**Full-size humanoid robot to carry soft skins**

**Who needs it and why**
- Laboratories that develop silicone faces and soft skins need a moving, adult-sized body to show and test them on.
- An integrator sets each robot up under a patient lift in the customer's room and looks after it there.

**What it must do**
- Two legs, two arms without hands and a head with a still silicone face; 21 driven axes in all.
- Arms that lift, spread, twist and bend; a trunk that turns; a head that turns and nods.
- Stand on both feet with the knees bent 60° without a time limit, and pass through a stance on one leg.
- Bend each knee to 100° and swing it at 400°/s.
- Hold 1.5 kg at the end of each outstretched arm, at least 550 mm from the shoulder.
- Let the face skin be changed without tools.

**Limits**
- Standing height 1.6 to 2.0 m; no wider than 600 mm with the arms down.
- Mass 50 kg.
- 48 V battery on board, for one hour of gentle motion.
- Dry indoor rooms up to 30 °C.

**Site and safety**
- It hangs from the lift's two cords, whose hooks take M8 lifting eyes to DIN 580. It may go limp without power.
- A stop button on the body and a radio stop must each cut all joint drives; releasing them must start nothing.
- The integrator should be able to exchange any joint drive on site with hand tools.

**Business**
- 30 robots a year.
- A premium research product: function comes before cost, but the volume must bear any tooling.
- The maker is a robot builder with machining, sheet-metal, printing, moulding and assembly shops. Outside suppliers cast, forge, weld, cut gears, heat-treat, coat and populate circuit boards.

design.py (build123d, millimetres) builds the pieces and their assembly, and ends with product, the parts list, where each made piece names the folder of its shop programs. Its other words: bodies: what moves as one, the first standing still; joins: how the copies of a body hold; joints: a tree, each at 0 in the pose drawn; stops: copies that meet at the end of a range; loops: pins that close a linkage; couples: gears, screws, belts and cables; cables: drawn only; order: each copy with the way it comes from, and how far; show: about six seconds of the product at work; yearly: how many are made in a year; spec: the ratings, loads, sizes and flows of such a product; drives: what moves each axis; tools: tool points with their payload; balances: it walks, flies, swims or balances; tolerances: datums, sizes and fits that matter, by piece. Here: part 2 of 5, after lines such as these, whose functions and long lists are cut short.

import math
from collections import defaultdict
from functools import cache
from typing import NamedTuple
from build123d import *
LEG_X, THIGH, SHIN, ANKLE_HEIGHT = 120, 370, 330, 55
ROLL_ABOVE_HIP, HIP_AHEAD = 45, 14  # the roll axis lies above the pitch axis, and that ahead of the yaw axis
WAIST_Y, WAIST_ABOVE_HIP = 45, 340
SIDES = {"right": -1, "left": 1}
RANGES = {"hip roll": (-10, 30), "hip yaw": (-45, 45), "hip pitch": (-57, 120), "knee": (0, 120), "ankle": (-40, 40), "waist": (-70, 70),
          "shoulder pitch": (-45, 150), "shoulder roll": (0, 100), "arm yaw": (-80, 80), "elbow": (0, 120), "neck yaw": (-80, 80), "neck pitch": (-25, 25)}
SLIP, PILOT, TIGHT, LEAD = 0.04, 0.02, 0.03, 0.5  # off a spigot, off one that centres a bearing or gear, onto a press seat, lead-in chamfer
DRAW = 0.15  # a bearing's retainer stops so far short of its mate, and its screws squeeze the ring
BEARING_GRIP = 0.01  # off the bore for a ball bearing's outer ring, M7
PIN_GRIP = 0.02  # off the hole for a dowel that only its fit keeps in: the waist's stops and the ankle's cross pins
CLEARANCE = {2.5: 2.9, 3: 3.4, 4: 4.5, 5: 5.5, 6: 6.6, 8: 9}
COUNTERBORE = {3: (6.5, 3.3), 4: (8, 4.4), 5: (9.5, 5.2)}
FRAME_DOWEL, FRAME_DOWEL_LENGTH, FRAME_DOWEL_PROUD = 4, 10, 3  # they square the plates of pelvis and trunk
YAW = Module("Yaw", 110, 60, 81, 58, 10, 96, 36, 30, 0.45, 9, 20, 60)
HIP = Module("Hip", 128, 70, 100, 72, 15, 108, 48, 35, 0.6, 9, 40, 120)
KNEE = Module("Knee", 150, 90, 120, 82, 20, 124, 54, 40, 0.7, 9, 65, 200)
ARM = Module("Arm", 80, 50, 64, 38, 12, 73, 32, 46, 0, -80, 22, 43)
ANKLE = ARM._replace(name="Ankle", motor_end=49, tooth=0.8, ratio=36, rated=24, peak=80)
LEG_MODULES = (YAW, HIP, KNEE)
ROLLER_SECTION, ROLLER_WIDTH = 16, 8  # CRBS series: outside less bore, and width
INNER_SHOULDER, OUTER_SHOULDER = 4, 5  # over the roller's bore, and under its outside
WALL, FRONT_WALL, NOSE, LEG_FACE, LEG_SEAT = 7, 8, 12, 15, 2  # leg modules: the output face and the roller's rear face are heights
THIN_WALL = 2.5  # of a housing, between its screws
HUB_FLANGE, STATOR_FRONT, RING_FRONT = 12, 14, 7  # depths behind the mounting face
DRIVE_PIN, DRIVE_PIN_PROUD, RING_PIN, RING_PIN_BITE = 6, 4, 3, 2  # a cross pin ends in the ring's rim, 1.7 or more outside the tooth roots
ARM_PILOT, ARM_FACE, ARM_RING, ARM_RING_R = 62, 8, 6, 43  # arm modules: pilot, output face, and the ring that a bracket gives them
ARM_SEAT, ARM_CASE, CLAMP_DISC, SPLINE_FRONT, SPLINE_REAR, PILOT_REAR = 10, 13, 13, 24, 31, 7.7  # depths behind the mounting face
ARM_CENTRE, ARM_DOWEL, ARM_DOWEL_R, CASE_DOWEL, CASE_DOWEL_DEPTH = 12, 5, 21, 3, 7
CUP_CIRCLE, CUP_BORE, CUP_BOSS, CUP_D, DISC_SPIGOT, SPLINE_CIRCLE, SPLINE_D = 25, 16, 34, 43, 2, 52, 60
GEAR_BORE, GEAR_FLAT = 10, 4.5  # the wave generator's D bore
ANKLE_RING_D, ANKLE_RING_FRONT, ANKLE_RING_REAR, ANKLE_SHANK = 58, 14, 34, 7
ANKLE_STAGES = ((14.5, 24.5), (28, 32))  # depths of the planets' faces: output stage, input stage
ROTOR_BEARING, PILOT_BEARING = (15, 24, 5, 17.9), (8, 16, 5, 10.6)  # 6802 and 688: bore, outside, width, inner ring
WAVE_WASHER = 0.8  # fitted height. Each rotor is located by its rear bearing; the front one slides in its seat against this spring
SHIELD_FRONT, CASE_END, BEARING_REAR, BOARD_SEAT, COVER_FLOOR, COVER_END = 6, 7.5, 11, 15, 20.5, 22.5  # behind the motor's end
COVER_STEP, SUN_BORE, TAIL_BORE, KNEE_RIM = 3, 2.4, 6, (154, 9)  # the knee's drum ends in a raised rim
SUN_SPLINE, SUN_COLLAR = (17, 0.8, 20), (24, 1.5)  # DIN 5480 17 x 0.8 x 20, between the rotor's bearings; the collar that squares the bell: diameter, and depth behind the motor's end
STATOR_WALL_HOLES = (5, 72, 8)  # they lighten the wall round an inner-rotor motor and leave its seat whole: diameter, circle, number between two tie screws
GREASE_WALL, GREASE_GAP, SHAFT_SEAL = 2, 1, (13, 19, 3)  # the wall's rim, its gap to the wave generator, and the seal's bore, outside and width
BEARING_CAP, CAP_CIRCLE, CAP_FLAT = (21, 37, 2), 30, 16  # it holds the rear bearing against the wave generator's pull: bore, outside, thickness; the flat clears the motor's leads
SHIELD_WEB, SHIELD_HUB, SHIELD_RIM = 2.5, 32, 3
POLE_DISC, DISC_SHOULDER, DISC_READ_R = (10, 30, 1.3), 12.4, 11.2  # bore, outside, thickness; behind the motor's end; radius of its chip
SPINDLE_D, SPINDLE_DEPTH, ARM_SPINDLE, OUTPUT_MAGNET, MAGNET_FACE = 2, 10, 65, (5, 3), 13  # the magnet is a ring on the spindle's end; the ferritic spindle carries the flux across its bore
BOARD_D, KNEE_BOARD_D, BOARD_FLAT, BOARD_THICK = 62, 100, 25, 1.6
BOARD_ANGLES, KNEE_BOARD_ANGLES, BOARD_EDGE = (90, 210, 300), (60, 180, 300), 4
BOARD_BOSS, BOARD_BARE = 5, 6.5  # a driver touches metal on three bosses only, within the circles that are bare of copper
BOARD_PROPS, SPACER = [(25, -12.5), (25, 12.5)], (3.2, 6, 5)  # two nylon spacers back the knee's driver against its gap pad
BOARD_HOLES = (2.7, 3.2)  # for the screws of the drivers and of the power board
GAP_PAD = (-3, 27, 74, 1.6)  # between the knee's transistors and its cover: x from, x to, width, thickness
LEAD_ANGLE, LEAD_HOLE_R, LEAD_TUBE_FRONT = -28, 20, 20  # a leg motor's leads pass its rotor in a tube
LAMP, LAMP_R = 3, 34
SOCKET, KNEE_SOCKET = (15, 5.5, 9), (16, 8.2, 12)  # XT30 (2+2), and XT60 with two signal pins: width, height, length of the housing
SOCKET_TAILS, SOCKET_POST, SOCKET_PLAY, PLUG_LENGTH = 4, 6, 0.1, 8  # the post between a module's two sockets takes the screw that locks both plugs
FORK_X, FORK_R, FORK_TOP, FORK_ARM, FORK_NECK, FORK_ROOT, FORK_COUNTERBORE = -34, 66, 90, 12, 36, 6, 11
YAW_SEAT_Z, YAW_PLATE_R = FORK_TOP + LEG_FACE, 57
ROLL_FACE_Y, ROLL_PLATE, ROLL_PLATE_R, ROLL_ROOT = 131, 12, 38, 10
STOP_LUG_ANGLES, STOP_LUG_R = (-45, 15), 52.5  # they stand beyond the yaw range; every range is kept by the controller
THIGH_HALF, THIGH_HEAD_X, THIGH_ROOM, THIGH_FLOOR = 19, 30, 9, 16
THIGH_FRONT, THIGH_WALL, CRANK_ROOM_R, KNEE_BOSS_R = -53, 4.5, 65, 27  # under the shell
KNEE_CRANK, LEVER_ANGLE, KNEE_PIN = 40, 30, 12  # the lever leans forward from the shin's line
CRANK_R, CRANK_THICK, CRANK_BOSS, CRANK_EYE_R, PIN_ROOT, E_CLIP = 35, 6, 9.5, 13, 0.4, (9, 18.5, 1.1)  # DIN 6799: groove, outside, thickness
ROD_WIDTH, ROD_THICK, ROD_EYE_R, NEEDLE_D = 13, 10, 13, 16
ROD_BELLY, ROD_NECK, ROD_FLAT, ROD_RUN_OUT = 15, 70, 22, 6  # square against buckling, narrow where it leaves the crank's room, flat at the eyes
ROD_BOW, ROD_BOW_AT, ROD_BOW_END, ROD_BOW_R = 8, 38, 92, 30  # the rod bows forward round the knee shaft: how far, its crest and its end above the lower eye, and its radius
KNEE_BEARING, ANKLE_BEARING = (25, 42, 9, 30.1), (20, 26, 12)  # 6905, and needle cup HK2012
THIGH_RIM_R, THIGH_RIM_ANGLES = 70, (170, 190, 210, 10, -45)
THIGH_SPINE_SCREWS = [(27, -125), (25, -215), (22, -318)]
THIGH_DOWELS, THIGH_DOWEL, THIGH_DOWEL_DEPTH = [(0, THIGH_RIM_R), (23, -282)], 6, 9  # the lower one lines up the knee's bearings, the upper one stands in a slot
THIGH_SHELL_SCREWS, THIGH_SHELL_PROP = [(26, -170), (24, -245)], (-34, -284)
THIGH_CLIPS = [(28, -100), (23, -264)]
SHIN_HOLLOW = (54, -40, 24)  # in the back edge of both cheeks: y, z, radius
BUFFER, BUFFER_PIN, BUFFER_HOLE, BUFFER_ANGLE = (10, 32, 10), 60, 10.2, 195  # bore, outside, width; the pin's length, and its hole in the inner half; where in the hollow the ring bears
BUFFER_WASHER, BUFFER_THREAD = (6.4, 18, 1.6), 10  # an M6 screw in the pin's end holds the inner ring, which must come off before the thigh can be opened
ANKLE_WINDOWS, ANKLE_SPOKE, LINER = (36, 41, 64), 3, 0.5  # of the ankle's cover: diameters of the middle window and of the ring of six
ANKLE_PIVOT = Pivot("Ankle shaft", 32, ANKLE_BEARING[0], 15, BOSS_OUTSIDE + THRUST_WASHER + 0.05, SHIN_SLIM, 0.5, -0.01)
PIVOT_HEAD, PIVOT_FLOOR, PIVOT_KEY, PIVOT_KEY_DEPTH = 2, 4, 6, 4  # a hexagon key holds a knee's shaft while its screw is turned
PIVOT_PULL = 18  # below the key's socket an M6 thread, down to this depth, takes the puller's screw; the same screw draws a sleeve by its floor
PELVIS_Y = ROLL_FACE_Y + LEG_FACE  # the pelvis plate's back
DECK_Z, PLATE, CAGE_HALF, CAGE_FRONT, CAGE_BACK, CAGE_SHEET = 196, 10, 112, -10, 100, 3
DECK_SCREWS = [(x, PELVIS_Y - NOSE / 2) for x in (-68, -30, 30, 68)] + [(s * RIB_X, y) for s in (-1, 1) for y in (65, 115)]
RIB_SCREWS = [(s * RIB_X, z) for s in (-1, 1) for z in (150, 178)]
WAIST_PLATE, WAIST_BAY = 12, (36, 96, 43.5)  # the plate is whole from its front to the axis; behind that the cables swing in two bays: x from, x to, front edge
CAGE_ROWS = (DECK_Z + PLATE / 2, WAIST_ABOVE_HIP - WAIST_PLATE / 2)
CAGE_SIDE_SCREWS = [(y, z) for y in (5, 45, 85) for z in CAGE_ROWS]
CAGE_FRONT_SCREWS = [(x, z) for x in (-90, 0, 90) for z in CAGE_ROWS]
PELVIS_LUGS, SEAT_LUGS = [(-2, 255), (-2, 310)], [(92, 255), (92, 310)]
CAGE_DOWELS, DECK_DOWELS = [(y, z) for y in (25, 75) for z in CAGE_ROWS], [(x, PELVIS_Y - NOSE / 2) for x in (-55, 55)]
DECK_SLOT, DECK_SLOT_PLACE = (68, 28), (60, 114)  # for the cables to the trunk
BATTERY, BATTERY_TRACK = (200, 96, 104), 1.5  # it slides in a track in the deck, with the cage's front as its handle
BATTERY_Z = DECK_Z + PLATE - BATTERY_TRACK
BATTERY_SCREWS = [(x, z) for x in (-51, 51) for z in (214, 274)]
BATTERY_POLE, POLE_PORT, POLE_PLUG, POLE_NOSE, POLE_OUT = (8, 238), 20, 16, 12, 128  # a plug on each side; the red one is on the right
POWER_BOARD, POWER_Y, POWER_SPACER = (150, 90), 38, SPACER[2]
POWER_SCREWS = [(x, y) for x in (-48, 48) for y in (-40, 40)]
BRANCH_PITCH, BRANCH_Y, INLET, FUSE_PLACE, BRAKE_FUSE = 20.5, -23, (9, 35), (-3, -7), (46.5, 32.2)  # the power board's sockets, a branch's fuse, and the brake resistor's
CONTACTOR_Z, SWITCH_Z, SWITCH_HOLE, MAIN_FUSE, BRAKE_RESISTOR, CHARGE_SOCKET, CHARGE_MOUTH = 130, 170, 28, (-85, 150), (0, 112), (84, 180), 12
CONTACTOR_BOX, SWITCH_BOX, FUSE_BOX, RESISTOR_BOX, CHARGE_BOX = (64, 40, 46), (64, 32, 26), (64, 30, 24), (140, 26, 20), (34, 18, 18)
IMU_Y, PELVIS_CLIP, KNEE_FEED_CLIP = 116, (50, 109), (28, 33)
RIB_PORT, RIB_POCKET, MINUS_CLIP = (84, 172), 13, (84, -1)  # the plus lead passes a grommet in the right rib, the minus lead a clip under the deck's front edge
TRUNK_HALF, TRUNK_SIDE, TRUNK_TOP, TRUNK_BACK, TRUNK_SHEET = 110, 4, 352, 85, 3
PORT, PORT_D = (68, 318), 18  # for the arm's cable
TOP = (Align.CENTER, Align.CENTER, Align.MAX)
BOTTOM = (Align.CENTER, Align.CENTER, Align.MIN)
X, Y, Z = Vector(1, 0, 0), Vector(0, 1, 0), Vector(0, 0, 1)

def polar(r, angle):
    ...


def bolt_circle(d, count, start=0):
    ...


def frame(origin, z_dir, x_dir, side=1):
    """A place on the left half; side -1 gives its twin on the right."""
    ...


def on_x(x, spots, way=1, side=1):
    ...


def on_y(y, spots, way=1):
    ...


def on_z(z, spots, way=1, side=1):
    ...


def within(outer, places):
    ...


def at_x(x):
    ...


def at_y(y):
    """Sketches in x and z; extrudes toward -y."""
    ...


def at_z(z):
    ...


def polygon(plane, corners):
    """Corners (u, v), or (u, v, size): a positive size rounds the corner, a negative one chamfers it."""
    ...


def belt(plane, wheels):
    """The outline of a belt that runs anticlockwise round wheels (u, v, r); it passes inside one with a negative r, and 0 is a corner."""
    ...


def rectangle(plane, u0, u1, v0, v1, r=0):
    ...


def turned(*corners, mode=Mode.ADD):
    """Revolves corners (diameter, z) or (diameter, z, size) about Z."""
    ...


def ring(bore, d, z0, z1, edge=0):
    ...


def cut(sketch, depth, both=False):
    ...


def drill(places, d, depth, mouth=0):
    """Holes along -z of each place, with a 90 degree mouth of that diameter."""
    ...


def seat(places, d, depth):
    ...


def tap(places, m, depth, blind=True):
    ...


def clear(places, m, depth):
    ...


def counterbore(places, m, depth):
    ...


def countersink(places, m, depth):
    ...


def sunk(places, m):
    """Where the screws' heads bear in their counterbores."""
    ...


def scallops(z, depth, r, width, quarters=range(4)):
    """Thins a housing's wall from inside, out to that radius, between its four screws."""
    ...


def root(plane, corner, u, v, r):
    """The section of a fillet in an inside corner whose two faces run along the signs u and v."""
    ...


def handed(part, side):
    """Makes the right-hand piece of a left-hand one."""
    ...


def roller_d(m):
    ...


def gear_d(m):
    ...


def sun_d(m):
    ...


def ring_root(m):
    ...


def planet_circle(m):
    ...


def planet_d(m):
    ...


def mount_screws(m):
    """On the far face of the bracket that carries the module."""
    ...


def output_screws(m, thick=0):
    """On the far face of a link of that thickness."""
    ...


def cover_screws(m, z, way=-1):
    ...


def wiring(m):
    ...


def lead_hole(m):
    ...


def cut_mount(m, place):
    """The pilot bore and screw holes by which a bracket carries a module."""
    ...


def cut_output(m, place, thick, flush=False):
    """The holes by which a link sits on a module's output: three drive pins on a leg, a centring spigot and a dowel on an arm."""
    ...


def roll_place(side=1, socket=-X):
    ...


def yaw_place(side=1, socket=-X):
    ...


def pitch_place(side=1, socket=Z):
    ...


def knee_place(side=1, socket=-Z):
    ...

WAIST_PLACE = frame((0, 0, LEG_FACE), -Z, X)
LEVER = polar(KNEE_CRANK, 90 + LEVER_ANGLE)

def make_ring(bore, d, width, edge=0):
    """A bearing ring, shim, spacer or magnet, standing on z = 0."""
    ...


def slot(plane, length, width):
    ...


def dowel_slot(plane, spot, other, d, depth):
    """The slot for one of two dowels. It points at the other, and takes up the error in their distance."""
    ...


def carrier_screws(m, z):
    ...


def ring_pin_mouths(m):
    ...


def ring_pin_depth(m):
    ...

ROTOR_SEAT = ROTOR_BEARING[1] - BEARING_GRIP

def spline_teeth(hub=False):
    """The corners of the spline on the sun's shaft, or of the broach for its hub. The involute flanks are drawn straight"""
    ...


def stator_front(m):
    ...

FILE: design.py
def make_stator(m):
    """A thermistor lies in its winding."""
    front, turns = stator_front(m), 3 if m in LEG_MODULES else 2
    rear = front - m.stack - 2 * turns
    with BuildPart() as part:
        if m in LEG_MODULES:
            turned((m.stator_bore, front), (m.stator_d - 4, front, -1), (m.stator_d - 4, front - turns), (m.stator_d, front - turns), (m.stator_d, rear + turns),
                   (m.stator_d - 4, rear + turns), (m.stator_d - 4, rear, -1), (m.stator_bore, rear))
        else:
            turned((m.stator_d - SLIP, front, -0.3), (m.stator_d - SLIP, rear + turns), (m.stator_d - 6, rear + turns), (m.stator_d - 6, rear), (m.stator_bore, rear, -1), (m.stator_bore, front, -1))
    return part.part


ARM_ROTOR_BORE = 20


def make_magnet_ring(m):
    with BuildPart() as part:
        if m in LEG_MODULES:
            ring(m.stator_d + 1, m.stator_d + 8, -m.motor_end - 3.5, -STATOR_FRONT - 3)
        else:
            ring(ARM_ROTOR_BORE, m.stator_bore - 1, stator_front(m) - 2 - m.stack, stator_front(m) - 2)
    return part.part


def shaft_tail(end, play=0, bore=TAIL_BORE):
    """The rear end of every rotor shaft: bearing shoulder, journal, seat of the pole disc and room for the output's magnet."""
    shoulder, journal, seat_d = end - DISC_SHOULDER, ROTOR_BEARING[0] - play, POLE_DISC[0] - SLIP
    return [(17.5, end - SHIELD_FRONT), (journal, end - SHIELD_FRONT), (journal, shoulder, -0.3), (seat_d, shoulder), (seat_d, shoulder - POLE_DISC[2], -0.3), (bore, shoulder - POLE_DISC[2])]


def bell_blank(m):
    end, rim, bore, (collar, depth) = -m.motor_end, m.stator_d + 1 - SLIP, SUN_SPLINE[0] - 2 * SUN_SPLINE[1], SUN_COLLAR
    land, rear = ROTOR_BEARING[3], end - SHIELD_FRONT
    with BuildPart() as part:
        turned((bore, end - depth, -0.3), (m.stator_d - 4, end - depth), (m.stator_d - 4, end - 1), (rim, end - 1, -0.3), (rim, end - 3.5), (rim + 4 + SLIP, end - 3.5), (rim + 4 + SLIP, end - 5),
               (collar, end - 5), (collar, rear + 0.5), (land, rear + 0.5), (land, rear), (bore, rear))
    return part.part


def make_rotor_bell(m):
    """It is bonded on the spline, between the sun's collar and the rear bearing's inner ring."""
    with BuildPart() as part:
        add(bell_blank(m))
        cut(polygon(at_z(-m.motor_end), spline_teeth(hub=True)), -SHIELD_FRONT)
        drill(on_z(-m.motor_end, bolt_circle(m.stator_d // 2 + 12, 6)), m.stator_d // 5, SHIELD_FRONT)
    return part.part


def cover_bore(m):
    return m.d - (20 if m in LEG_MODULES else 2 * WALL)


def board_d(m):
    return KNEE_BOARD_D if m == KNEE else BOARD_D


def board_holes(m):
    """In the board's own x and y."""
    return [polar(board_d(m) / 2 - BOARD_EDGE, angle) for angle in (KNEE_BOARD_ANGLES if m == KNEE else BOARD_ANGLES)]


def board_place(m):
    return Pos(0, 0, -m.motor_end - BOARD_SEAT) * Rot(180, 0, 0)


def board_screws(m, above=BOARD_THICK):
    return within(board_place(m), on_z(above, board_holes(m)))


def shield_blank(m):
    """As turned, with a ring on its back from which the driver's bosses are milled."""
    end, bore = -m.motor_end, m.d - 2 * WALL if m in LEG_MODULES else m.stator_d
    front, face, top = end - SHIELD_FRONT, end - BEARING_REAR, end - BOARD_SEAT
    spigot, circle, width = cover_bore(m) - SLIP, board_d(m) - 2 * BOARD_EDGE, BOARD_BOSS + 1
    with BuildPart() as part:
        turned((ROTOR_SEAT, front, -0.3), (bore - PILOT, front, -LEAD), (bore - PILOT, end - CASE_END), (m.d, end - CASE_END, -0.3), (m.d, face, -0.3), (spigot, face), (spigot, face - 1, -0.3),
               (circle + width, face - 1), (circle + width, top), (circle - width, top), (circle - width, face - 1), (20, face - 1), (20, face), (ROTOR_SEAT, face))
    return part.part


def cap_screws(z):
    return on_z(z, bolt_circle(CAP_CIRCLE, 3, 60))


def make_end_shield(m):
    front, face, top = (-m.motor_end - depth for depth in (SHIELD_FRONT, BEARING_REAR, BOARD_SEAT))
    leg, rim = m in LEG_MODULES, board_d(m)
    floor, pocket = (front - SHIELD_WEB, cover_bore(m) - 2 * SHIELD_RIM) if leg else (face - 1, rim)
    with BuildPart() as part:
        add(shield_blank(m))
        turned((SHIELD_HUB, floor), (pocket, floor), (pocket, top), (SHIELD_HUB, top), mode=Mode.SUBTRACT)
        cut(rectangle(at_z(face), 14, m.d, -20, 20, 5.5), -BOARD_SEAT)  # the sockets' bed; their leads pass under the board
        with Locations(*board_screws(m, 0)):
            Cylinder(BOARD_BOSS / 2, floor - top, align=TOP)
        clear(cover_screws(m, face), 3, BEARING_REAR - CASE_END)
        tap(board_screws(m, 0), 2.5, front - top, blind=False)
        if leg:
            drill(on_z(front, bolt_circle((rim + pocket) / 2, 8, 22.5)[1:-1]), (pocket - rim) // 2 - 2, BOARD_SEAT)
        else:
            tap(cap_screws(front), 3, front - floor, blind=False)
        if m == KNEE:
            drill(on_z(front, bolt_circle(58, 6)[2:-1]), 22, BOARD_SEAT)
            with Locations(*on_z(face, BOARD_PROPS)):
                Cylinder(SPACER[1] / 2 + 1.5, floor - face, align=BOTTOM)
            drill(on_z(top, BOARD_PROPS, -1), SPACER[1] + 0.1, SPACER[2])
        drill(on_z(front, [lead_hole(m)]), wiring(m).tube, BOARD_SEAT)
    return part.part


def make_bearing_cap():
    """z = 0 lies on the end shield."""
    bore, d, thick = BEARING_CAP
    with BuildPart() as part:
        ring(bore, d, 0, thick)
        split(bisect_by=at_x(CAP_FLAT), keep=Keep.BOTTOM)
        countersink(cap_screws(thick), 3, thick)
    return part.part


def lead_tube_length(m):
    return m.motor_end + BEARING_REAR - LEAD_TUBE_FRONT if m in LEG_MODULES else BEARING_REAR - SHIELD_FRONT


def make_lead_tube(m):
    return make_ring(wiring(m).bore, wiring(m).tube - SLIP, lead_tube_length(m))


def cover_rim(m):
    return -m.motor_end - COVER_END + COVER_STEP * (m in LEG_MODULES)


def sockets(m):
    """The inlet and the outlet, each with its size and the place of its mouth."""
    sizes, edge = (KNEE_SOCKET if m == KNEE else SOCKET, SOCKET), SOCKET_POST / 2 + SOCKET_PLAY
    mouth = math.floor(math.sqrt((m.d / 2) ** 2 - (edge + sizes[0][0]) ** 2))
    return [(size, frame((mouth, way * (edge + size[0] / 2), -m.motor_end - BEARING_REAR - size[1] / 2), X, Y)) for size, way in zip(sizes, (-1, 1))]


def lock_screw(m, r=None):
    """Its head bears on the backs of both plugs."""
    return frame((r or sockets(m)[0][1].position.X + PLUG_LENGTH, 0, -m.motor_end - BEARING_REAR - SOCKET[1] / 2), X, Y)


def make_cover(m):
    end, leg = -m.motor_end, m in LEG_MODULES
    face, floor, back = end - BEARING_REAR, end - COVER_FLOOR, end - COVER_END
    outside = [(m.d, cover_rim(m), -LEAD)] + ([(m.d - 2 * WALL, cover_rim(m)), (m.d - 2 * WALL, back, 2.5)] if leg else [])
    boss = [(48, back), (48, back - 3, 2), (0, back - 3), (0, floor - 3), (43, floor - 3), (43, floor)] if m == HIP else [(0, back), (0, floor)]
    with BuildPart() as part:
        turned((cover_bore(m), face, -0.3), (m.d, face, -0.3), *outside, *boss, (cover_bore(m), floor))
        clear(cover_screws(m, face, 1), 3, COVER_END)
        for (width, height, _), mouth in sockets(m):
            y, half = mouth.position.Y, width / 2 + SOCKET_PLAY
            cut(rectangle(at_z(face), cover_bore(m) / 2 - 12, m.d, y - half, y + half), -height - SOCKET_PLAY if height == SOCKET[1] else -height - 0.5)
        tap([lock_screw(m, m.d / 2)], 3, (m.d - cover_bore(m)) / 2 + 1, blind=False)
        scallops(face, -7, m.d / 2 - THIN_WALL, 14 if leg else 11, (1, 2, 3))
        if leg:
            r = wiring(m).tube / 2 + 0.2
            cut(belt(at_z(face), [(*lead_hole(m), r), (*polar(cover_bore(m) / 2 - 8, LEAD_ANGLE), r)]), -7)
        if m == HIP:
            drill(on_z(floor, [(LAMP_R, 0)]), LAMP + 0.1, floor - back)
        if m == ANKLE:
            middle, inside, outside = ANKLE_WINDOWS
            with BuildSketch(at_z(floor)) as windows:
                Circle(outside / 2)
                Circle(inside / 2, mode=Mode.SUBTRACT)
                with PolarLocations(outside / 2, 6):
                    Rectangle(outside, ANKLE_SPOKE, mode=Mode.SUBTRACT)
                fillet(windows.vertices(), 2.2)
                Circle(middle / 2)
            cut(windows.sketch, back - floor)
    return part.part


def make_cover_liner():
    """It shuts the windows of the ankle's cover."""
    return make_ring(0, cover_bore(ANKLE) - 0.6, LINER)


def make_gap_pad():
    x0, x1, width, thick = GAP_PAD
    with BuildPart() as part:
        extrude(rectangle(at_z(0), x0, x1, -width / 2, width / 2), thick)
    return part.part


def make_lamp():
    """z = 0 is the outside of the cover."""
    with BuildPart() as part:
        turned((0, -3), (LAMP, -3), (LAMP, 0), (LAMP + 2, 0), (LAMP + 2, 1.5, 1.2), (0, 1.5))
    return part.part


def plug_nose(size):
    u, v = size[0] / 2 - 1, size[1] / 2 - 1
    return polygon(at_z(0), [(-u, -v), (u, -v), (u, v), (-u, v, -1.5)])


def make_socket(size):
    width, height, length = size
    with BuildPart() as part:
        Box(width, height, length, align=TOP)
        cut(plug_nose(size), 2 - length)
        with Locations(*on_z(-length, [(k * width / 6, 0) for k in (-1, 1)])):
            Cylinder(1, SOCKET_TAILS, align=TOP)
    return part.part


def make_plug(size):
    width, height, length = size
    with BuildPart() as part:
        extrude(rectangle(at_z(0), -width / 2, width / 2, -height / 2, height / 2, 1.5), PLUG_LENGTH)
        extrude(plug_nose(size), 2 - length)
    return part.part


def make_driver_board(m):
    w = wiring(m)
    with BuildPart() as part:
        Cylinder(board_d(m) / 2, BOARD_THICK, align=BOTTOM)
        if m != KNEE:
            split(bisect_by=at_x(BOARD_FLAT), keep=Keep.BOTTOM)
        for spots, d in ((board_holes(m), BOARD_HOLES[0]), (w.phases, w.phase_hole), (w.supply, w.supply_hole)):
            drill(on_z(BOARD_THICK, spots), d, BOARD_THICK)
    return part.part


# ================================================================ arm and ankle modules: inner rotor behind a strain wave or planetary set
CUP_SCREWS = on_z(-CLAMP_DISC - 4, bolt_circle(CUP_CIRCLE, 6), -1)
SPLINE_SCREWS = on_z(-SPLINE_REAR - GREASE_WALL, bolt_circle(SPLINE_CIRCLE, 8), -1)
CASE_DOWELS, CASE_FACE = bolt_circle(ARM.mount_circle, 2), -ARM_CASE - DRAW
ANKLE_BEARING_REAR = -ANKLE_RING_REAR + 0.5 - WAVE_WASHER - PILOT_BEARING[2]


def make_front_case():
    """The mounting screws pass through it into the motor case; two dowels, one of them in a slot, take the reaction torque from one to the other."""
    m, lip, bore = ARM, ROLLER_WIDTH - ARM_SEAT, ARM_PILOT - 3
    with BuildPart() as part:
        turned((bore, 2), (ARM_PILOT - SLIP, 2, -LEAD), (ARM_PILOT - SLIP, 0), (m.d, 0, -0.3), (m.d, -ARM_CASE, -0.3), (roller_d(m), -ARM_CASE, -LEAD), (roller_d(m), lip), (bore, lip))
        clear([p * Pos(0, 0, -ARM_RING) for p in mount_screws(m)], 3, ARM_CASE)
        tap(cover_screws(m, -ARM_CASE), 3, ARM_CASE, blind=False)
        dowel_slot(at_z(-ARM_CASE), *CASE_DOWELS, CASE_DOWEL, CASE_DOWEL_DEPTH)
        drill(on_z(-ARM_CASE, CASE_DOWELS[1:], -1), CASE_DOWEL, CASE_DOWEL_DEPTH)
    return part.part


def make_motor_case(m):
    """Its spigot clamps the crossed roller's outer ring. The stator is bonded all round in its bore, against a shoulder, with a compound that holds to 180 C."""
    end, spigot, front, room = -m.motor_end - CASE_END, roller_d(m) - PILOT, stator_front(m), roller_d(m) - OUTER_SHOULDER
    hole, circle, count = STATOR_WALL_HOLES
    lightening = [spot for k, spot in enumerate(bolt_circle(circle, 4 * (count + 1), 45)) if k % (count + 1)]
    if m == ARM:
        gear = [(SPLINE_D, front, -LEAD), (SPLINE_D, -SPLINE_FRONT), (CUP_D + 2, -SPLINE_FRONT), (CUP_D + 2, -CLAMP_DISC - 2), (room, -CLAMP_DISC - 2)]
    else:
        gear = [(gear_d(m), front, -LEAD), (gear_d(m), -ANKLE_RING_FRONT), (gear_d(m) - 3, -ANKLE_RING_FRONT), (gear_d(m) - 3, -ANKLE_RING_FRONT + 2), (room, -ANKLE_RING_FRONT + 2)]
    with BuildPart() as part:
        turned((room, -ARM_SEAT), (spigot, -ARM_SEAT, -LEAD), (spigot, CASE_FACE), (m.d, CASE_FACE, -0.3), (m.d, end, -0.3), (m.stator_d, end, -LEAD), (m.stator_d, front), *gear)
        drill(on_z(end, lightening, -1), hole, -end - (SPLINE_FRONT if m == ARM else ANKLE_RING_REAR - 3))
        clear(cover_screws(m, end), 3, CASE_FACE - end)
        tap(on_z(CASE_FACE, bolt_circle(m.mount_circle, 6, 30)), 3, 7.5)
        drill(on_z(CASE_FACE, CASE_DOWELS), CASE_DOWEL, 6 + LEAD - DRAW)
        if m == ARM:
            tap(on_z(-SPLINE_FRONT, bolt_circle(SPLINE_CIRCLE, 8), -1), 3, SPLINE_FRONT - CLAMP_DISC - 2, blind=False)
        else:
            drill(ring_pin_mouths(m), RING_PIN - PIN_GRIP, ring_pin_depth(m))
    return part.part


def arm_flange_rear(m):
    return DRAW - ARM_SEAT + DISC_SPIGOT * (m == ARM)


def spindle_floor(m):
    return LEG_SEAT + SPINDLE_DEPTH if m in LEG_MODULES else ARM_SPINDLE - MAGNET_FACE - m.motor_end


def make_arm_flange(m):
    shoulder, rear, rim = ROLLER_WIDTH - ARM_SEAT, arm_flange_rear(m), m.bore + INNER_SHOULDER
    floor, seat_d = PILOT_BEARING[2] + WAVE_WASHER - PILOT_REAR, PILOT_BEARING[1] + PILOT
    pocket = [(seat_d, rear, -0.3), (seat_d, floor), (13, floor), (13, floor + 0.7), (0, floor + 0.7)] if m == ARM else [(0, rear)]
    with BuildPart() as part:
        turned((0, ARM_FACE + 3), (ARM_CENTRE - SLIP, ARM_FACE + 3, -LEAD), (ARM_CENTRE - SLIP, ARM_FACE), (rim, ARM_FACE, -LEAD), (rim, shoulder), (m.bore, shoulder), (m.bore, rear, -LEAD), *pocket)
        tap(output_screws(m), 4, 10)
        drill(on_z(ARM_FACE, [(ARM_DOWEL_R, 0)]), ARM_DOWEL, 6)
        drill(on_z(rear, [(0, 0)], -1), SPINDLE_D, spindle_floor(m) - rear)
        if m == ARM:
            tap(on_z(rear, bolt_circle(CUP_CIRCLE, 6), -1), 5, 8.5)
            drill(on_z(ARM_FACE, bolt_circle(2 * ARM_DOWEL_R, 6)[1:]), 7.5, ARM_FACE + 1)
        else:
            drill(on_z(rear, bolt_circle(planet_circle(m), 3), -1), DRIVE_PIN, 9)
            counterbore(carrier_screws(m, ARM_FACE), 4, ARM_FACE - rear)
    return part.part


def make_clamp_disc():
    """One spigot sits in the crossed roller's inner ring, which the disc clamps, and the other centres the flexspline."""
    front, rear = DISC_SPIGOT - ARM_SEAT, -CLAMP_DISC - 3
    with BuildPart() as part:
        turned((11, front), (ARM.bore - 0.01, front, -0.3), (ARM.bore - 0.01, -ARM_SEAT), (ARM.bore + INNER_SHOULDER, -ARM_SEAT), (ARM.bore + INNER_SHOULDER, -CLAMP_DISC),
               (CUP_BORE - 0.01, -CLAMP_DISC), (CUP_BORE - 0.01, rear, -0.3), (11, rear))
        clear(on_z(front, bolt_circle(CUP_CIRCLE, 6)), 5, front + CLAMP_DISC)
    return part.part


def make_circular_spline():
    with BuildPart() as part:
        ring(CUP_D + 1, SPLINE_D - PILOT, -SPLINE_REAR, -SPLINE_FRONT, 0.3)
        clear(SPLINE_SCREWS, 3, SPLINE_REAR + GREASE_WALL - SPLINE_FRONT)
    return part.part


SEAL_REAR = -SPLINE_REAR - GREASE_GAP - SHAFT_SEAL[2]


def make_grease_wall():
    """It lies on the circular spline under the same screws, and with its seal shuts the gear's grease off from the motor."""
    bore, d, _ = SHAFT_SEAL
    front, recess, rear, back = -SPLINE_REAR, -SPLINE_REAR - GREASE_GAP, -SPLINE_REAR - GREASE_WALL, SEAL_REAR - 0.5
    with BuildPart() as part:
        turned((CUP_D + 3, front), (SPLINE_D - PILOT, front, -0.3), (SPLINE_D - PILOT, rear), (d + 4, rear), (d + 4, back), (bore + 3, back), (bore + 3, SEAL_REAR), (d, SEAL_REAR),
               (d, recess, -0.3), (CUP_D + 3, recess))
        countersink(SPLINE_SCREWS, 3, GREASE_WALL)
    return part.part


def make_shaft_seal():
    """Its lip looks to +z, at the grease."""
    bore, d, width = SHAFT_SEAL
    with BuildPart() as part:
        turned((bore + 1.5, 0), (d, 0, -0.3), (d, width), (d - 2, width), (d - 2, 1), (bore + 2.5, 1), (bore + 1, width - 0.4), (bore, width - 0.4), (bore, width - 0.8))
    return part.part


def make_flexspline():
    with BuildPart() as part:
        turned((CUP_BORE, -CLAMP_DISC), (CUP_BOSS, -CLAMP_DISC), (CUP_BOSS, -CLAMP_DISC - 3), (CUP_D, -CLAMP_DISC - 3), (CUP_D, -SPLINE_REAR), (CUP_D - 1.6, -SPLINE_REAR), (CUP_D - 1.6, -CLAMP_DISC - 4),
               (CUP_BORE, -CLAMP_DISC - 4))
        clear(CUP_SCREWS, 5, 4)
    return part.part


def make_wave_generator():
    with BuildPart() as part:
        ring(0, CUP_D - 2, -SPLINE_REAR, -SPLINE_FRONT, 0.3)
        with BuildSketch(at_z(-SPLINE_REAR)):
            Circle(GEAR_BORE / 2)
            split(bisect_by=at_x(GEAR_FLAT), keep=Keep.BOTTOM)
        extrude(amount=SPLINE_REAR - SPLINE_FRONT, mode=Mode.SUBTRACT)
    return part.part


def make_rotor_shaft():
    """It is hard anodised where the seal's lip runs. No press reaches its bearings in the closed case, so both journals slide in and are bonded."""
    end, nose, front = -ARM.motor_end, PILOT_BEARING[2] - PILOT_REAR, stator_front(ARM)
    rear, journal = front - 2 - ARM.stack, PILOT_BEARING[0] - PILOT
    with BuildPart() as part:
        turned((3.2, nose), (journal, nose, -0.3), (journal, -PILOT_REAR), (9.6, -PILOT_REAR), (9.6, -SPLINE_FRONT + 1), (GEAR_BORE - SLIP, -SPLINE_FRONT), (GEAR_BORE - SLIP, -SPLINE_REAR),
               (SHAFT_SEAL[0], -SPLINE_REAR, -LEAD), (SHAFT_SEAL[0], front - 1), (ARM_ROTOR_BORE + 3, front - 1), (ARM_ROTOR_BORE + 3, front - 2), (ARM_ROTOR_BORE - SLIP, front - 2), (ARM_ROTOR_BORE - SLIP, rear, -0.3), (17.5, rear),
               *shaft_tail(end, PILOT), (TAIL_BORE, -SPLINE_REAR), (3.2, -SPLINE_REAR))
        cut(rectangle(at_z(-SPLINE_REAR), GEAR_FLAT - SLIP, GEAR_BORE, -GEAR_BORE, GEAR_BORE), SPLINE_REAR)
    return part.part


def make_ankle_ring_gear():
    """One ring serves both stages; its rear wall carries the rotor's front bearing."""
    m, wall, seat_d = ANKLE, -ANKLE_STAGES[1][1] - 0.5, PILOT_BEARING[1] + PILOT
    floor = ANKLE_BEARING_REAR + PILOT_BEARING[2] + WAVE_WASHER
    with BuildPart() as part:
        turned((ring_root(m), -ANKLE_RING_FRONT), (gear_d(m) - SLIP, -ANKLE_RING_FRONT, -0.3), (gear_d(m) - SLIP, -ANKLE_RING_REAR), (20, -ANKLE_RING_REAR), (20, ANKLE_BEARING_REAR),
               (seat_d, ANKLE_BEARING_REAR, -0.3), (seat_d, floor), (13, floor), (13, wall), (ring_root(m), wall))
        drill(ring_pin_mouths(m), RING_PIN, ring_pin_depth(m))
    return part.part

def make_ankle_carrier():
    """The output carrier clamps the crossed roller's inner ring, and its pins go on into the flange. The input carrier, which bears the second sun, is drawn as one body with it"""
    m, ((front, rear), (front_in, rear_in)) = ANKLE, ANKLE_STAGES
    pins = bolt_circle(planet_circle(m), 3)
    with BuildPart() as part:
        ring(SUN_BORE, m.bore + INNER_SHOULDER, -front + 1, -ARM_SEAT)
        ring(SUN_BORE, sun_d(m), -rear - 1, -front)
        ring(SUN_BORE, planet_circle(m) + 10, -front_in + 0.5, -rear - 0.5)
        for top, bottom in ANKLE_STAGES:
            with Locations(*on_z(-bottom, pins)):
                Cylinder(planet_d(m) / 2, bottom - top, align=BOTTOM)
        with Locations(*on_z(-rear_in, pins)):
            Cylinder((DRIVE_PIN - SLIP) / 2, rear_in - ARM_SEAT + 8, align=BOTTOM)
        with Locations(*carrier_screws(m, -front + 1)):
            Cylinder(3.4, 6, align=TOP)
        drill(carrier_screws(m, -ARM_SEAT), 4, 8.5)
    return part.part


def make_ankle_sun_gear():
    """Its shank carries the rotor's front bearing and ends serrated in the rotor shaft."""
    m, journal, tip = ANKLE, PILOT_BEARING[0], ANKLE_BEARING_REAR - 10
    with BuildPart() as part:
        turned((SUN_BORE, -ANKLE_STAGES[1][0]), (sun_d(m), -ANKLE_STAGES[1][0], -0.3), (sun_d(m), ANKLE_BEARING_REAR + PILOT_BEARING[2]), (journal, ANKLE_BEARING_REAR + PILOT_BEARING[2]),
               (journal, ANKLE_BEARING_REAR), (ANKLE_SHANK + TIGHT, ANKLE_BEARING_REAR), (ANKLE_SHANK + TIGHT, tip, -0.3), (SUN_BORE, tip))
    return part.part


def make_ankle_rotor_shaft():
    nose, front = ANKLE_BEARING_REAR, stator_front(ANKLE) - 2
    rear = front - ANKLE.stack
    with BuildPart() as part:
        turned((ANKLE_SHANK, nose, -0.3), (10, nose), (10, front), (ARM_ROTOR_BORE - SLIP, front, -0.3), (ARM_ROTOR_BORE - SLIP, rear), (ARM_ROTOR_BORE + 3, rear), (ARM_ROTOR_BORE + 3, rear - 0.6),
               (17.5, rear - 0.6), *shaft_tail(-ANKLE.motor_end), (TAIL_BORE, nose - 11), (ANKLE_SHANK, nose - 11))
    return part.part


# ================================================================ pelvis
def box_screws(z, half):
    return [(-half, z), (half, z)]


def dowel_holes(places):
    drill(places, FRAME_DOWEL, FRAME_DOWEL_LENGTH - FRAME_DOWEL_PROUD + LEAD, FRAME_DOWEL + 0.6)


def side_dowel_holes(spots, thick):
    """In a side sheet: slots for the two front dowels, and reamed holes for those behind them."""
    for front, rear in zip(spots[:2], spots[2:]):
        dowel_slot(at_x(0), front, rear, FRAME_DOWEL, thick)
    drill(on_x(thick, spots[2:]), FRAME_DOWEL, thick)


class Unit(NamedTuple):
    """A bought unit on the pelvis plate, with two tapped holes along its length"""
    spot: tuple
    along: Vector
    size: tuple
    thread: int
    behind: bool = False

    def place(self):
        x, z = self.spot
        return frame((x, PELVIS_Y, z), Y, self.along) if self.behind else frame((x, PELVIS_Y - NOSE, z), -Y, self.along)

    def holes(self):
        return box_screws(0, self.size[0] / 2 - self.thread - 2)

    def screws(self):
        return within(self.place(), on_z(-NOSE, self.holes(), -1))


SWITCHGEAR = {"Contactor": Unit((0, CONTACTOR_Z), X, CONTACTOR_BOX, 4), "Main switch": Unit((0, SWITCH_Z), X, SWITCH_BOX, 4), "Main fuse": Unit(MAIN_FUSE, Z, FUSE_BOX, 4),
              "Brake resistor": Unit(BRAKE_RESISTOR, X, RESISTOR_BOX, 4, behind=True), "Charge socket": Unit(CHARGE_SOCKET, X, CHARGE_BOX, 3)}


def make_pelvis_plate():
    front, lobe = PELVIS_Y - NOSE, HIP.d / 2 + 2
    with BuildPart() as part:
        extrude(belt(at_y(PELVIS_Y), [(LEG_X, ROLL_ABOVE_HIP, lobe), (CAGE_HALF + 30, 142, -30), (CAGE_HALF, DECK_Z, 0), (-CAGE_HALF, DECK_Z, 0), (-CAGE_HALF - 30, 142, -30),
                                      (-LEG_X, ROLL_ABOVE_HIP, lobe), (0, -30, -60)]), NOSE)
        for side in (-1, 1):
            cut_mount(HIP, Pos(side * LEG_X, 0, 0) * roll_place(side))
            cut(rectangle(at_y(PELVIS_Y), side * 38, side * 64, 120, 178, 10), NOSE)
        cut(polygon(at_y(PELVIS_Y), [(-44, 42, 10), (44, 42, 10), (62, 98, 10), (-62, 98, 10)]), NOSE)
        tap(on_z(DECK_Z, DECK_SCREWS[:4]), 4, 12)
        dowel_holes(on_z(DECK_Z, DECK_DOWELS))
        clear(on_y(PELVIS_Y, RIB_SCREWS), 5, NOSE)
        for unit in SWITCHGEAR.values():
            clear(unit.screws(), unit.thread, NOSE)
        drill(on_y(PELVIS_Y, [(0, SWITCH_Z)]), SWITCH_HOLE, NOSE)
        drill(on_y(PELVIS_Y, [CHARGE_SOCKET]), CHARGE_MOUTH + 0.5, NOSE)
        tap(on_y(front, [spot for x, z in (PELVIS_CLIP, KNEE_FEED_CLIP) for spot in box_screws(z, x)], -1), 3, 6)
    return part.part


def make_pelvis_rib():
    back = PELVIS_Y - NOSE
    with BuildPart() as part:
        extrude(polygon(at_x(0), [(back, DECK_Z), (20, DECK_Z), (20, DECK_Z - 14, 4), (58, DECK_Z - 24, 20), (back - 22, 134, 8), (back, 134)]), PLATE / 2, both=True)
        tap(on_z(DECK_Z, [(0, y) for _, y in DECK_SCREWS[-2:]]), 4, 12)
        tap(on_y(back, [(0, z) for _, z in RIB_SCREWS[-2:]]), 5, 10)
        drill(on_x(PLATE / 2, [RIB_PORT]), PORT_D, PLATE)
        for side in (-1, 1):
            drill(on_x(PLATE / 2, [RIB_PORT], side=side), 2 * RIB_POCKET, (PLATE - TRUNK_SIDE) / 2)
    return part.part


def cage_dowels(z):
    return [place for side in (-1, 1) for place in on_x(CAGE_HALF, [s for s in CAGE_DOWELS if s[1] == z], side=side)]


def cage_edge_holes(z):
    for side in (-1, 1):
        tap(on_x(CAGE_HALF, [s for s in CAGE_SIDE_SCREWS if s[1] == z], side=side), 4, 9)
    tap(on_y(CAGE_FRONT, [s for s in CAGE_FRONT_SCREWS if s[1] == z], -1), 4, 9)
    dowel_holes(cage_dowels(z))


def deck_slot_places():
    return on_z(DECK_Z, box_screws(DECK_SLOT_PLACE[1], DECK_SLOT_PLACE[0]))


def make_deck():
    top, track = DECK_Z + PLATE, BATTERY[0] / 2 + 0.5
    with BuildPart() as part:
        extrude(rectangle(at_z(DECK_Z), -CAGE_HALF, CAGE_HALF, CAGE_FRONT, PELVIS_Y), PLATE)
        cut(rectangle(at_z(top), -track, track, CAGE_FRONT - 20, CAGE_FRONT + BATTERY[1] + 0.5, 8.5), -BATTERY_TRACK)
        counterbore(on_z(top, DECK_SCREWS), 4, PLATE)
        dowel_slot(at_z(DECK_Z), *DECK_DOWELS, FRAME_DOWEL, PLATE)
        drill(on_z(DECK_Z, DECK_DOWELS[1:], -1), FRAME_DOWEL, PLATE, FRAME_DOWEL + 2 * LEAD)
        tap(on_z(top, [(x, POWER_Y + y) for x, y in POWER_SCREWS] + [MINUS_CLIP]), 3, PLATE, blind=False)
        clear(on_z(top, box_screws(IMU_Y, 12)), 3, PLATE)
        cut(rectangle(at_z(top), -42, 42, 6, 94, 10), -PLATE)
        for place in deck_slot_places():
            cut(slot(Plane(place), *DECK_SLOT), PLATE)
        for side in (-1, 1):
            cut(rectangle(at_z(top), side * 54, side * 94, 6, 84, 10), -PLATE)
        cage_edge_holes(CAGE_ROWS[0])
    return part.part


def make_waist_plate():
    inside, outside, edge = WAIST_BAY
    with BuildPart() as part:
        extrude(rectangle(at_z(WAIST_ABOVE_HIP), -CAGE_HALF, CAGE_HALF, CAGE_FRONT, CAGE_BACK), -WAIST_PLATE)
        cut_output(YAW, Pos(0, WAIST_Y, WAIST_ABOVE_HIP) * WAIST_PLACE, WAIST_PLATE)
        for side in (-1, 1):
            cut(rectangle(at_z(WAIST_ABOVE_HIP), side * inside, side * outside, edge, CAGE_BACK + 20, 10), -WAIST_PLATE)
        cut(polygon(at_z(WAIST_ABOVE_HIP), [(-40, CAGE_BACK + 1), (-40, WAIST_Y + 16), (-20, WAIST_Y + 36), (20, WAIST_Y + 36), (40, WAIST_Y + 16), (40, CAGE_BACK + 1)]), -WAIST_PLATE)
        cage_edge_holes(CAGE_ROWS[1])
    return part.part


def lattice(plane, u0, u1, v0, v1, columns, rows, bar=6):
    """Four triangular windows in each cell leave a cross of bars."""
    wide, high = (u1 - u0) / columns, (v1 - v0) / rows
    for i in range(columns):
        for j in range(rows):
            u, v, a, b = u0 + (i + 0.5) * wide, v0 + (j + 0.5) * high, wide / 2 - bar / 2, high / 2 - bar / 2
            slant = bar / 2 * math.hypot(a, b)
            for s in (-1, 1):
                cut(polygon(plane, [(u + s * slant / b, v, 1.5), (u + s * a, v - b + slant / a, 1.5), (u + s * a, v + b - slant / a, 1.5)]), CAGE_SHEET)
                cut(polygon(plane, [(u, v + s * slant / a, 1.5), (u - a + slant / b, v + s * b, 1.5), (u + a - slant / b, v + s * b, 1.5)]), CAGE_SHEET)


def make_cage_side():
    with BuildPart() as part:
        extrude(rectangle(at_x(0), CAGE_FRONT, CAGE_BACK, DECK_Z, WAIST_ABOVE_HIP, 2), CAGE_SHEET)
        lattice(at_x(0), 3, 87, DECK_Z + 12, WAIST_ABOVE_HIP - 12, 2, 2)
        drill(on_x(CAGE_SHEET, [BATTERY_POLE]), POLE_PORT, CAGE_SHEET)
        clear(on_x(CAGE_SHEET, CAGE_SIDE_SCREWS), 4, CAGE_SHEET)
        side_dowel_holes(CAGE_DOWELS, CAGE_SHEET)
        tap(on_x(CAGE_SHEET, PELVIS_LUGS + SEAT_LUGS), 3, CAGE_SHEET, blind=False)
    return part.part


def make_cage_front():
    with BuildPart() as part:
        extrude(rectangle(at_y(CAGE_FRONT), -CAGE_HALF + 2, CAGE_HALF - 2, DECK_Z, WAIST_ABOVE_HIP, 2), CAGE_SHEET)
        lattice(at_y(CAGE_FRONT), -102, 102, DECK_Z + 24, WAIST_ABOVE_HIP - 12, 2, 1, 8)
        clear(on_y(CAGE_FRONT, CAGE_FRONT_SCREWS + BATTERY_SCREWS), 4, CAGE_SHEET)
    return part.part


def make_power_board():
    with BuildPart() as part:
        extrude(rectangle(at_z(0), -POWER_BOARD[0] / 2, POWER_BOARD[0] / 2, -POWER_BOARD[1] / 2, POWER_BOARD[1] / 2), BOARD_THICK)
        drill(on_z(BOARD_THICK, POWER_SCREWS), BOARD_HOLES[1], BOARD_THICK)
        drill(on_z(BOARD_THICK, [(s * BRANCH_PITCH + FUSE_PLACE[0], FUSE_PLACE[1]) for s in (-1, 1)] + [BRAKE_FUSE]), 2.4, BOARD_THICK)  # pegs of the large fuse holders
    return part.part


def make_box(size, screws, m, edge=3):
    """A bought unit that stands on z = 0 with tapped holes in its base."""
    with BuildPart() as part:
        extrude(rectangle(at_z(0), -size[0] / 2, size[0] / 2, -size[1] / 2, size[1] / 2, edge), size[2])
        chamfer(part.edges().group_by(Axis.Z)[-1], 1)
        drill(on_z(0, screws, -1), m, 2 * m)
    return part.part


def make_switchgear(name):
    unit = SWITCHGEAR[name]
    with BuildPart() as part:
        add(make_box(unit.size, unit.holes(), unit.thread))
        if name == "Main switch":
            turned((0, 0), (SWITCH_HOLE - 1, 0), (SWITCH_HOLE - 1, -NOSE - 2, 2), (0, -NOSE - 2))
            extrude(slot(at_z(-NOSE - 2), SWITCH_HOLE - 5, 7), -12)
        if name == "Charge socket":
            ring(CHARGE_MOUTH - 2, CHARGE_MOUTH, -NOSE, 0)
    return part.part


def battery_poles():
    return [frame((BATTERY[0] / 2, *BATTERY_POLE), X, Y, side) for side in SIDES.values()]


def make_battery():
    width, depth, height = BATTERY
    with BuildPart() as part:
        extrude(rectangle(at_z(BATTERY_Z), -width / 2, width / 2, CAGE_FRONT, CAGE_FRONT + depth, 9), height)
        chamfer(part.edges().group_by(Axis.Z)[-1], 1)
        drill(on_y(CAGE_FRONT, BATTERY_SCREWS, -1), 4, 8)
        drill(battery_poles(), POLE_NOSE, POLE_NOSE)
    return part.part


def make_pole_plug():
    """z = 0 is the battery's side; the lead leaves at a right angle."""
    with BuildPart() as part:
        turned((0, -POLE_NOSE), (POLE_NOSE, -POLE_NOSE, -1), (POLE_NOSE, 0), (POLE_PLUG, 0), (POLE_PLUG, POLE_OUT - BATTERY[0] / 2, 3), (0, POLE_OUT - BATTERY[0] / 2))
    return part.part


def make_stop_button():
    with BuildPart() as part:
        add(make_box((52, 32, 20), box_screws(0, 19), 4))
        turned((0, 20), (22, 20), (22, 36), (40, 36), (40, 46, 6), (0, 46))
    return part.part


# ================================================================ hip
def make_roll_bracket(side=1):
    front, low = ROLL_FACE_Y - ROLL_PLATE, YAW_SEAT_Z - NOSE
    with BuildPart() as part:
        extrude(belt(at_z(low), [(0, 0, YAW_PLATE_R), (ROLL_PLATE_R + 30, 66, -30), (ROLL_PLATE_R, ROLL_FACE_Y, 0), (-ROLL_PLATE_R, ROLL_FACE_Y, 0), (-ROLL_PLATE_R - 30, 66, -30)]), NOSE)
        extrude(belt(at_y(ROLL_FACE_Y), [(0, ROLL_ABOVE_HIP, ROLL_PLATE_R), (ROLL_PLATE_R, low, 0), (-ROLL_PLATE_R, low, 0)]), ROLL_PLATE)
        extrude(root(at_x(0), (front, low), -1, -1, ROLL_ROOT), ROLL_PLATE_R, both=True)
        for angle in STOP_LUG_ANGLES:
            extrude(belt(at_z(low), [(*polar(STOP_LUG_R, angle + k), 3) for k in (-5, 5)]), -7)
        cut(rectangle(at_z(low), -12, 12, 62, front - 30, 10), NOSE)
        cut_mount(YAW, yaw_place())
        cut_output(HIP, roll_place(socket=-Z), ROLL_PLATE)
        handed(part, side)
    return part.part


def fork_screws():
    """At the floors of their counterbores."""
    return within(yaw_place(socket=X), sunk(output_screws(YAW, FORK_ARM), 5))


def make_hip_fork(side=1):
    low, r = FORK_TOP - FORK_ARM, YAW.bore / 2 + 3
    with BuildPart() as part:
        extrude(belt(at_x(FORK_X), [(-HIP_AHEAD, 0, FORK_R), (FORK_NECK, FORK_TOP, 0), (-FORK_NECK - 4, FORK_TOP, 0)]), NOSE)
        extrude(belt(at_z(low), [(0, 0, r), (FORK_X, r, 0), (FORK_X, -r, 0)]), FORK_ARM)
        extrude(root(at_y(0), (FORK_X + NOSE, low), 1, -1, FORK_ROOT), r, both=True)
        cut_mount(HIP, Pos(0, -HIP_AHEAD, 0) * pitch_place())
        cut_output(YAW, yaw_place(socket=X), FORK_ARM)
        drill([place * Rot(180, 0, 0) for place in fork_screws()], FORK_COUNTERBORE, FORK_ARM)
        handed(part, side)
    return part.part


# ================================================================ thigh and knee
KNEE_SEAT = KNEE_BEARING[1] - BEARING_GRIP
NEEDLE_SEAT, ANKLE_SEAT = NEEDLE_D - TIGHT, ANKLE_BEARING[1] - TIGHT  # R6, as drawn cups want in light alloy
THIGH_SCREWS = [polar(THIGH_RIM_R, a) for a in THIGH_RIM_ANGLES] + THIGH_SPINE_SCREWS


def buffer_spot():
    """In the thigh: the middle of a ring that lies in the shin's hollow at the end of the knee's range."""
    y, z, r = SHIN_HOLLOW
    spot = (Vector(y, z) + Vector(polar(r - BUFFER[1] / 2, BUFFER_ANGLE))).rotate(Axis.Z, RANGES["knee"][1])
    return spot.X, spot.Y - THIGH


def thigh_half(way):
    """The outline, rod channel, pockets and bearing seat of the half on that side of the leg's plane."""
    head, wall, (y, z) = KNEE.d / 2, THIGH_FRONT + THIGH_WALL, buffer_spot()
    outline = [(0, 0, head), (THIGH_FRONT - 20, -61, -20), (THIGH_FRONT + 10, -282, 10), (LEVER[0], LEVER[1] - THIGH, -10), (0, -THIGH, KNEE_BOSS_R), (75, -92, -40)]
    extrude(belt(at_x(0), outline), way * THIGH_HALF)
    room = [(0, 0, CRANK_ROOM_R), (wall - 12, -49, -12), (wall - 2, -268, -2), (-70, -270, 0), (-70, -410, 0), (45, -410, 0), (45, -334, 0), (21, -326, -8),
            (y, z, -BUFFER[0]), (4, z + 26, 9), (38, -75, -18)]
    cut(belt(at_x(0), room), way * THIGH_ROOM)
    cut(polygon(at_x(0), [(wall, -66, 9), (wall, -284, 9), (y - 12, -336, 9), (y - 12, z + 8, 9), (13, z + 20, 9), (13, -66, 9)]), way * THIGH_FLOOR)
    for top, point_y, base_y in ((-80, wall + 6, 8), (-132, 8, wall + 6), (-184, wall + 6, 8)):
        cut(polygon(at_x(0), [(base_y, top, 9), (base_y, top - 92, 9), (point_y, top - 46, 9)]), way * THIGH_HALF)
    for top, bottom in ((-134, -161), (-179, -206)):
        cut(rectangle(at_x(0), 22, 39, bottom, top, 8.4), way * THIGH_FLOOR)
    knee = on_x(way * THIGH_HALF, [(0, -THIGH)], way)
    seat(knee, KNEE_SEAT, KNEE_BEARING[2])
    drill(knee, KNEE_BEARING[1] - 5, THIGH_HALF)
    clear(on_x(0, THIGH_SHELL_SCREWS, -way), 4, THIGH_HALF)


def make_inner_thigh(side=1):
    with BuildPart() as part:
        thigh_half(-1)
        seat(on_x(0, THIGH_DOWELS), THIGH_DOWEL, THIGH_DOWEL_DEPTH)
        seat(on_x(-THIGH_HALF, [buffer_spot()], -1), BUFFER_HOLE, THIGH_HALF)
        with BuildSketch(at_x(0)) as web:
            Circle(CRANK_ROOM_R - 3)
            Circle(HIP.output_circle / 2 + 12, mode=Mode.SUBTRACT)
        cut(web.sketch, -THIGH_FLOOR + 2)
        drill(on_x(0, bolt_circle(CRANK_ROOM_R + HIP.output_circle // 2 + 9, 6)), 20, THIGH_HALF)
        cut_output(HIP, pitch_place(), THIGH_HALF - THIGH_ROOM, flush=True)
        counterbore(on_x(-THIGH_HALF, THIGH_SCREWS, -1), 4, THIGH_HALF)
        tap(on_x(-THIGH_HALF, THIGH_CLIPS, -1), 3, 6)
        handed(part, side)
    return part.part


def make_outer_thigh(side=1):
    with BuildPart() as part:
        thigh_half(1)
        dowel_slot(at_x(0), *THIGH_DOWELS, THIGH_DOWEL, THIGH_DOWEL_DEPTH)
        seat(on_x(0, THIGH_DOWELS[1:], -1), THIGH_DOWEL, THIGH_DOWEL_DEPTH)
        seat(on_x(THIGH_HALF, [buffer_spot()]), BUFFER[0], THIGH_HALF)
        with Locations(*on_x(THIGH_HALF - 1, [(0, 0)])):
            Cylinder(KNEE.d / 2, THIGH_HEAD_X - THIGH_HALF + 1, align=BOTTOM)
        drill(on_x(0, [(0, 0)], -1), 2 * CRANK_ROOM_R, THIGH_HEAD_X - NOSE)
        cut_mount(KNEE, knee_place())
        drill(within(knee_place() * Pos(0, 0, THIGH_HEAD_X - NOSE), mount_screws(KNEE)), COUNTERBORE[5][0], THIGH_HEAD_X - NOSE)
        tap(on_x(0, THIGH_SCREWS, -1), 4, 12)
        handed(part, side)
    return part.part


CRANK_FACE, CRANK_JOURNAL = LEG_FACE + CRANK_BOSS, ROD_THICK + 1
CRANK_GROOVE = (CRANK_FACE + CRANK_JOURNAL, E_CLIP[2] + 0.05)  # height and width
CRANK_TOP = CRANK_GROOVE[0] + 2.7


def make_knee_crank():
    """In its module's frame, with the pin on +x. Crank and pin are one piece; the rod runs between the boss and the E-clip."""
    low, high, plate = CRANK_GROOVE[0], sum(CRANK_GROOVE), LEG_FACE + CRANK_THICK
    with BuildPart(mode=Mode.PRIVATE) as pin:
        turned((0, plate), (KNEE_PIN + 8, plate), (KNEE_PIN + 8, CRANK_FACE), (KNEE_PIN, CRANK_FACE, PIN_ROOT), (KNEE_PIN, low), (E_CLIP[0], low), (E_CLIP[0], high), (KNEE_PIN, high),
               (KNEE_PIN, CRANK_TOP, -0.3), (0, CRANK_TOP))
    with BuildPart() as part:
        extrude(belt(at_z(LEG_FACE), [(0, 0, CRANK_R), (KNEE_CRANK, 0, CRANK_EYE_R)]), CRANK_THICK)
        with Locations((KNEE_CRANK, 0, 0)):
            add(pin.part)
        cut_output(KNEE, Location(), CRANK_THICK)
        countersink(output_screws(KNEE, CRANK_THICK), 5, CRANK_THICK)
        drill(on_z(plate, [(0, 0)]), 22, CRANK_THICK)
    return part.part


def make_knee_rod():
    fair = math.sqrt((ROD_EYE_R + 20) ** 2 - (ROD_WIDTH / 2 + 20) ** 2) + 1
    flank, belly, step = ROD_WIDTH / 2 + 20, ROD_BELLY / 2 - 20, 14
    neck = [(-flank, -fair, -20), (-flank, step - ROD_NECK, -20), (-belly, -ROD_NECK, 20)]
    half, r, bow, straight = ROD_BELLY / 2, ROD_BOW_R, ROD_BOW_AT - THIGH, ROD_BOW_END - THIGH
    front = [(-half - r, straight, -r), (r - half - ROD_BOW, bow, r)]
    back = [(r + half - ROD_BOW, bow, -r), (half - r, straight, r)]
    with BuildPart() as part:
        extrude(belt(at_x(0), [(0, 0, ROD_EYE_R), *neck, *front, (0, -THIGH, ROD_EYE_R), *back, *[(-u, v, r) for u, v, r in reversed(neck)]]), ROD_BELLY / 2, both=True)
        for way in (-1, 1):
            for near, far in ((-ROD_FLAT, 2 * ROD_EYE_R), (ROD_FLAT - THIGH, -THIGH - 2 * ROD_EYE_R)):
                cut(rectangle(at_y(0), way * ROD_THICK / 2, way * 20, near, far, ROD_RUN_OUT), 20, both=True)
        seat(on_x(ROD_THICK / 2, [(0, 0), (0, -THIGH)]), NEEDLE_SEAT, ROD_THICK)
    return part.part


def shaft_blank(p):
    """z = 0 is the middle of the joint; the head is on +z."""
    tip, top, body, stem = PIVOT_FLOOR - PIVOT_HEAD - p.half + p.short, p.half + PIVOT_HEAD, p.outer + p.fit, p.inner - 0.01
    with BuildPart() as part:
        turned((0, top), (p.head, top, -LEAD), (p.head, p.half), (body, p.half), (body, p.waist, -LEAD), (stem, p.waist), (stem, tip, -LEAD), (0, tip))
        tap(on_z(tip, [(0, 0)], -1), 6, 14)
        if p != ANKLE_PIVOT:
            seat(on_z(top, [(0, 0)]), PIVOT_KEY + 0.1, PIVOT_KEY_DEPTH + 2)
            tap(on_z(top, [(0, 0)]), 6, PIVOT_PULL)
    return part.part


def make_shaft(p):
    with BuildPart() as part:
        add(shaft_blank(p))
        if p != ANKLE_PIVOT:
            with BuildSketch(at_z(p.half + PIVOT_HEAD)):
                RegularPolygon((PIVOT_KEY + SLIP) / 2, 6, major_radius=False)
            extrude(amount=-PIVOT_KEY_DEPTH, mode=Mode.SUBTRACT)
    return part.part


def make_buffer_pin():
    """z = 0 is its tapped end, on the inner side."""
    with BuildPart() as part:
        ring(0, BUFFER[0], 0, BUFFER_PIN, 0.6)
        drill(on_z(0, [(0, 0)], -1), 6, BUFFER_THREAD)
    return part.part


def make_sleeve(p):
    """In the frame of its shaft."""
    back, body = -p.half - PIVOT_HEAD, p.outer + p.fit
    with BuildPart() as part:
        turned((CLEARANCE[6], back + PIVOT_FLOOR), (p.inner + PILOT, back + PIVOT_FLOOR), (p.inner + PILOT, -p.waist, -0.3), (body, -p.waist, -LEAD), (body, -p.half), (p.head, -p.half),
               (p.head, back, -LEAD), (CLEARANCE[6], back))
        countersink(on_z(back, [(0, 0)], -1), 6, PIVOT_FLOOR)
    return part.part
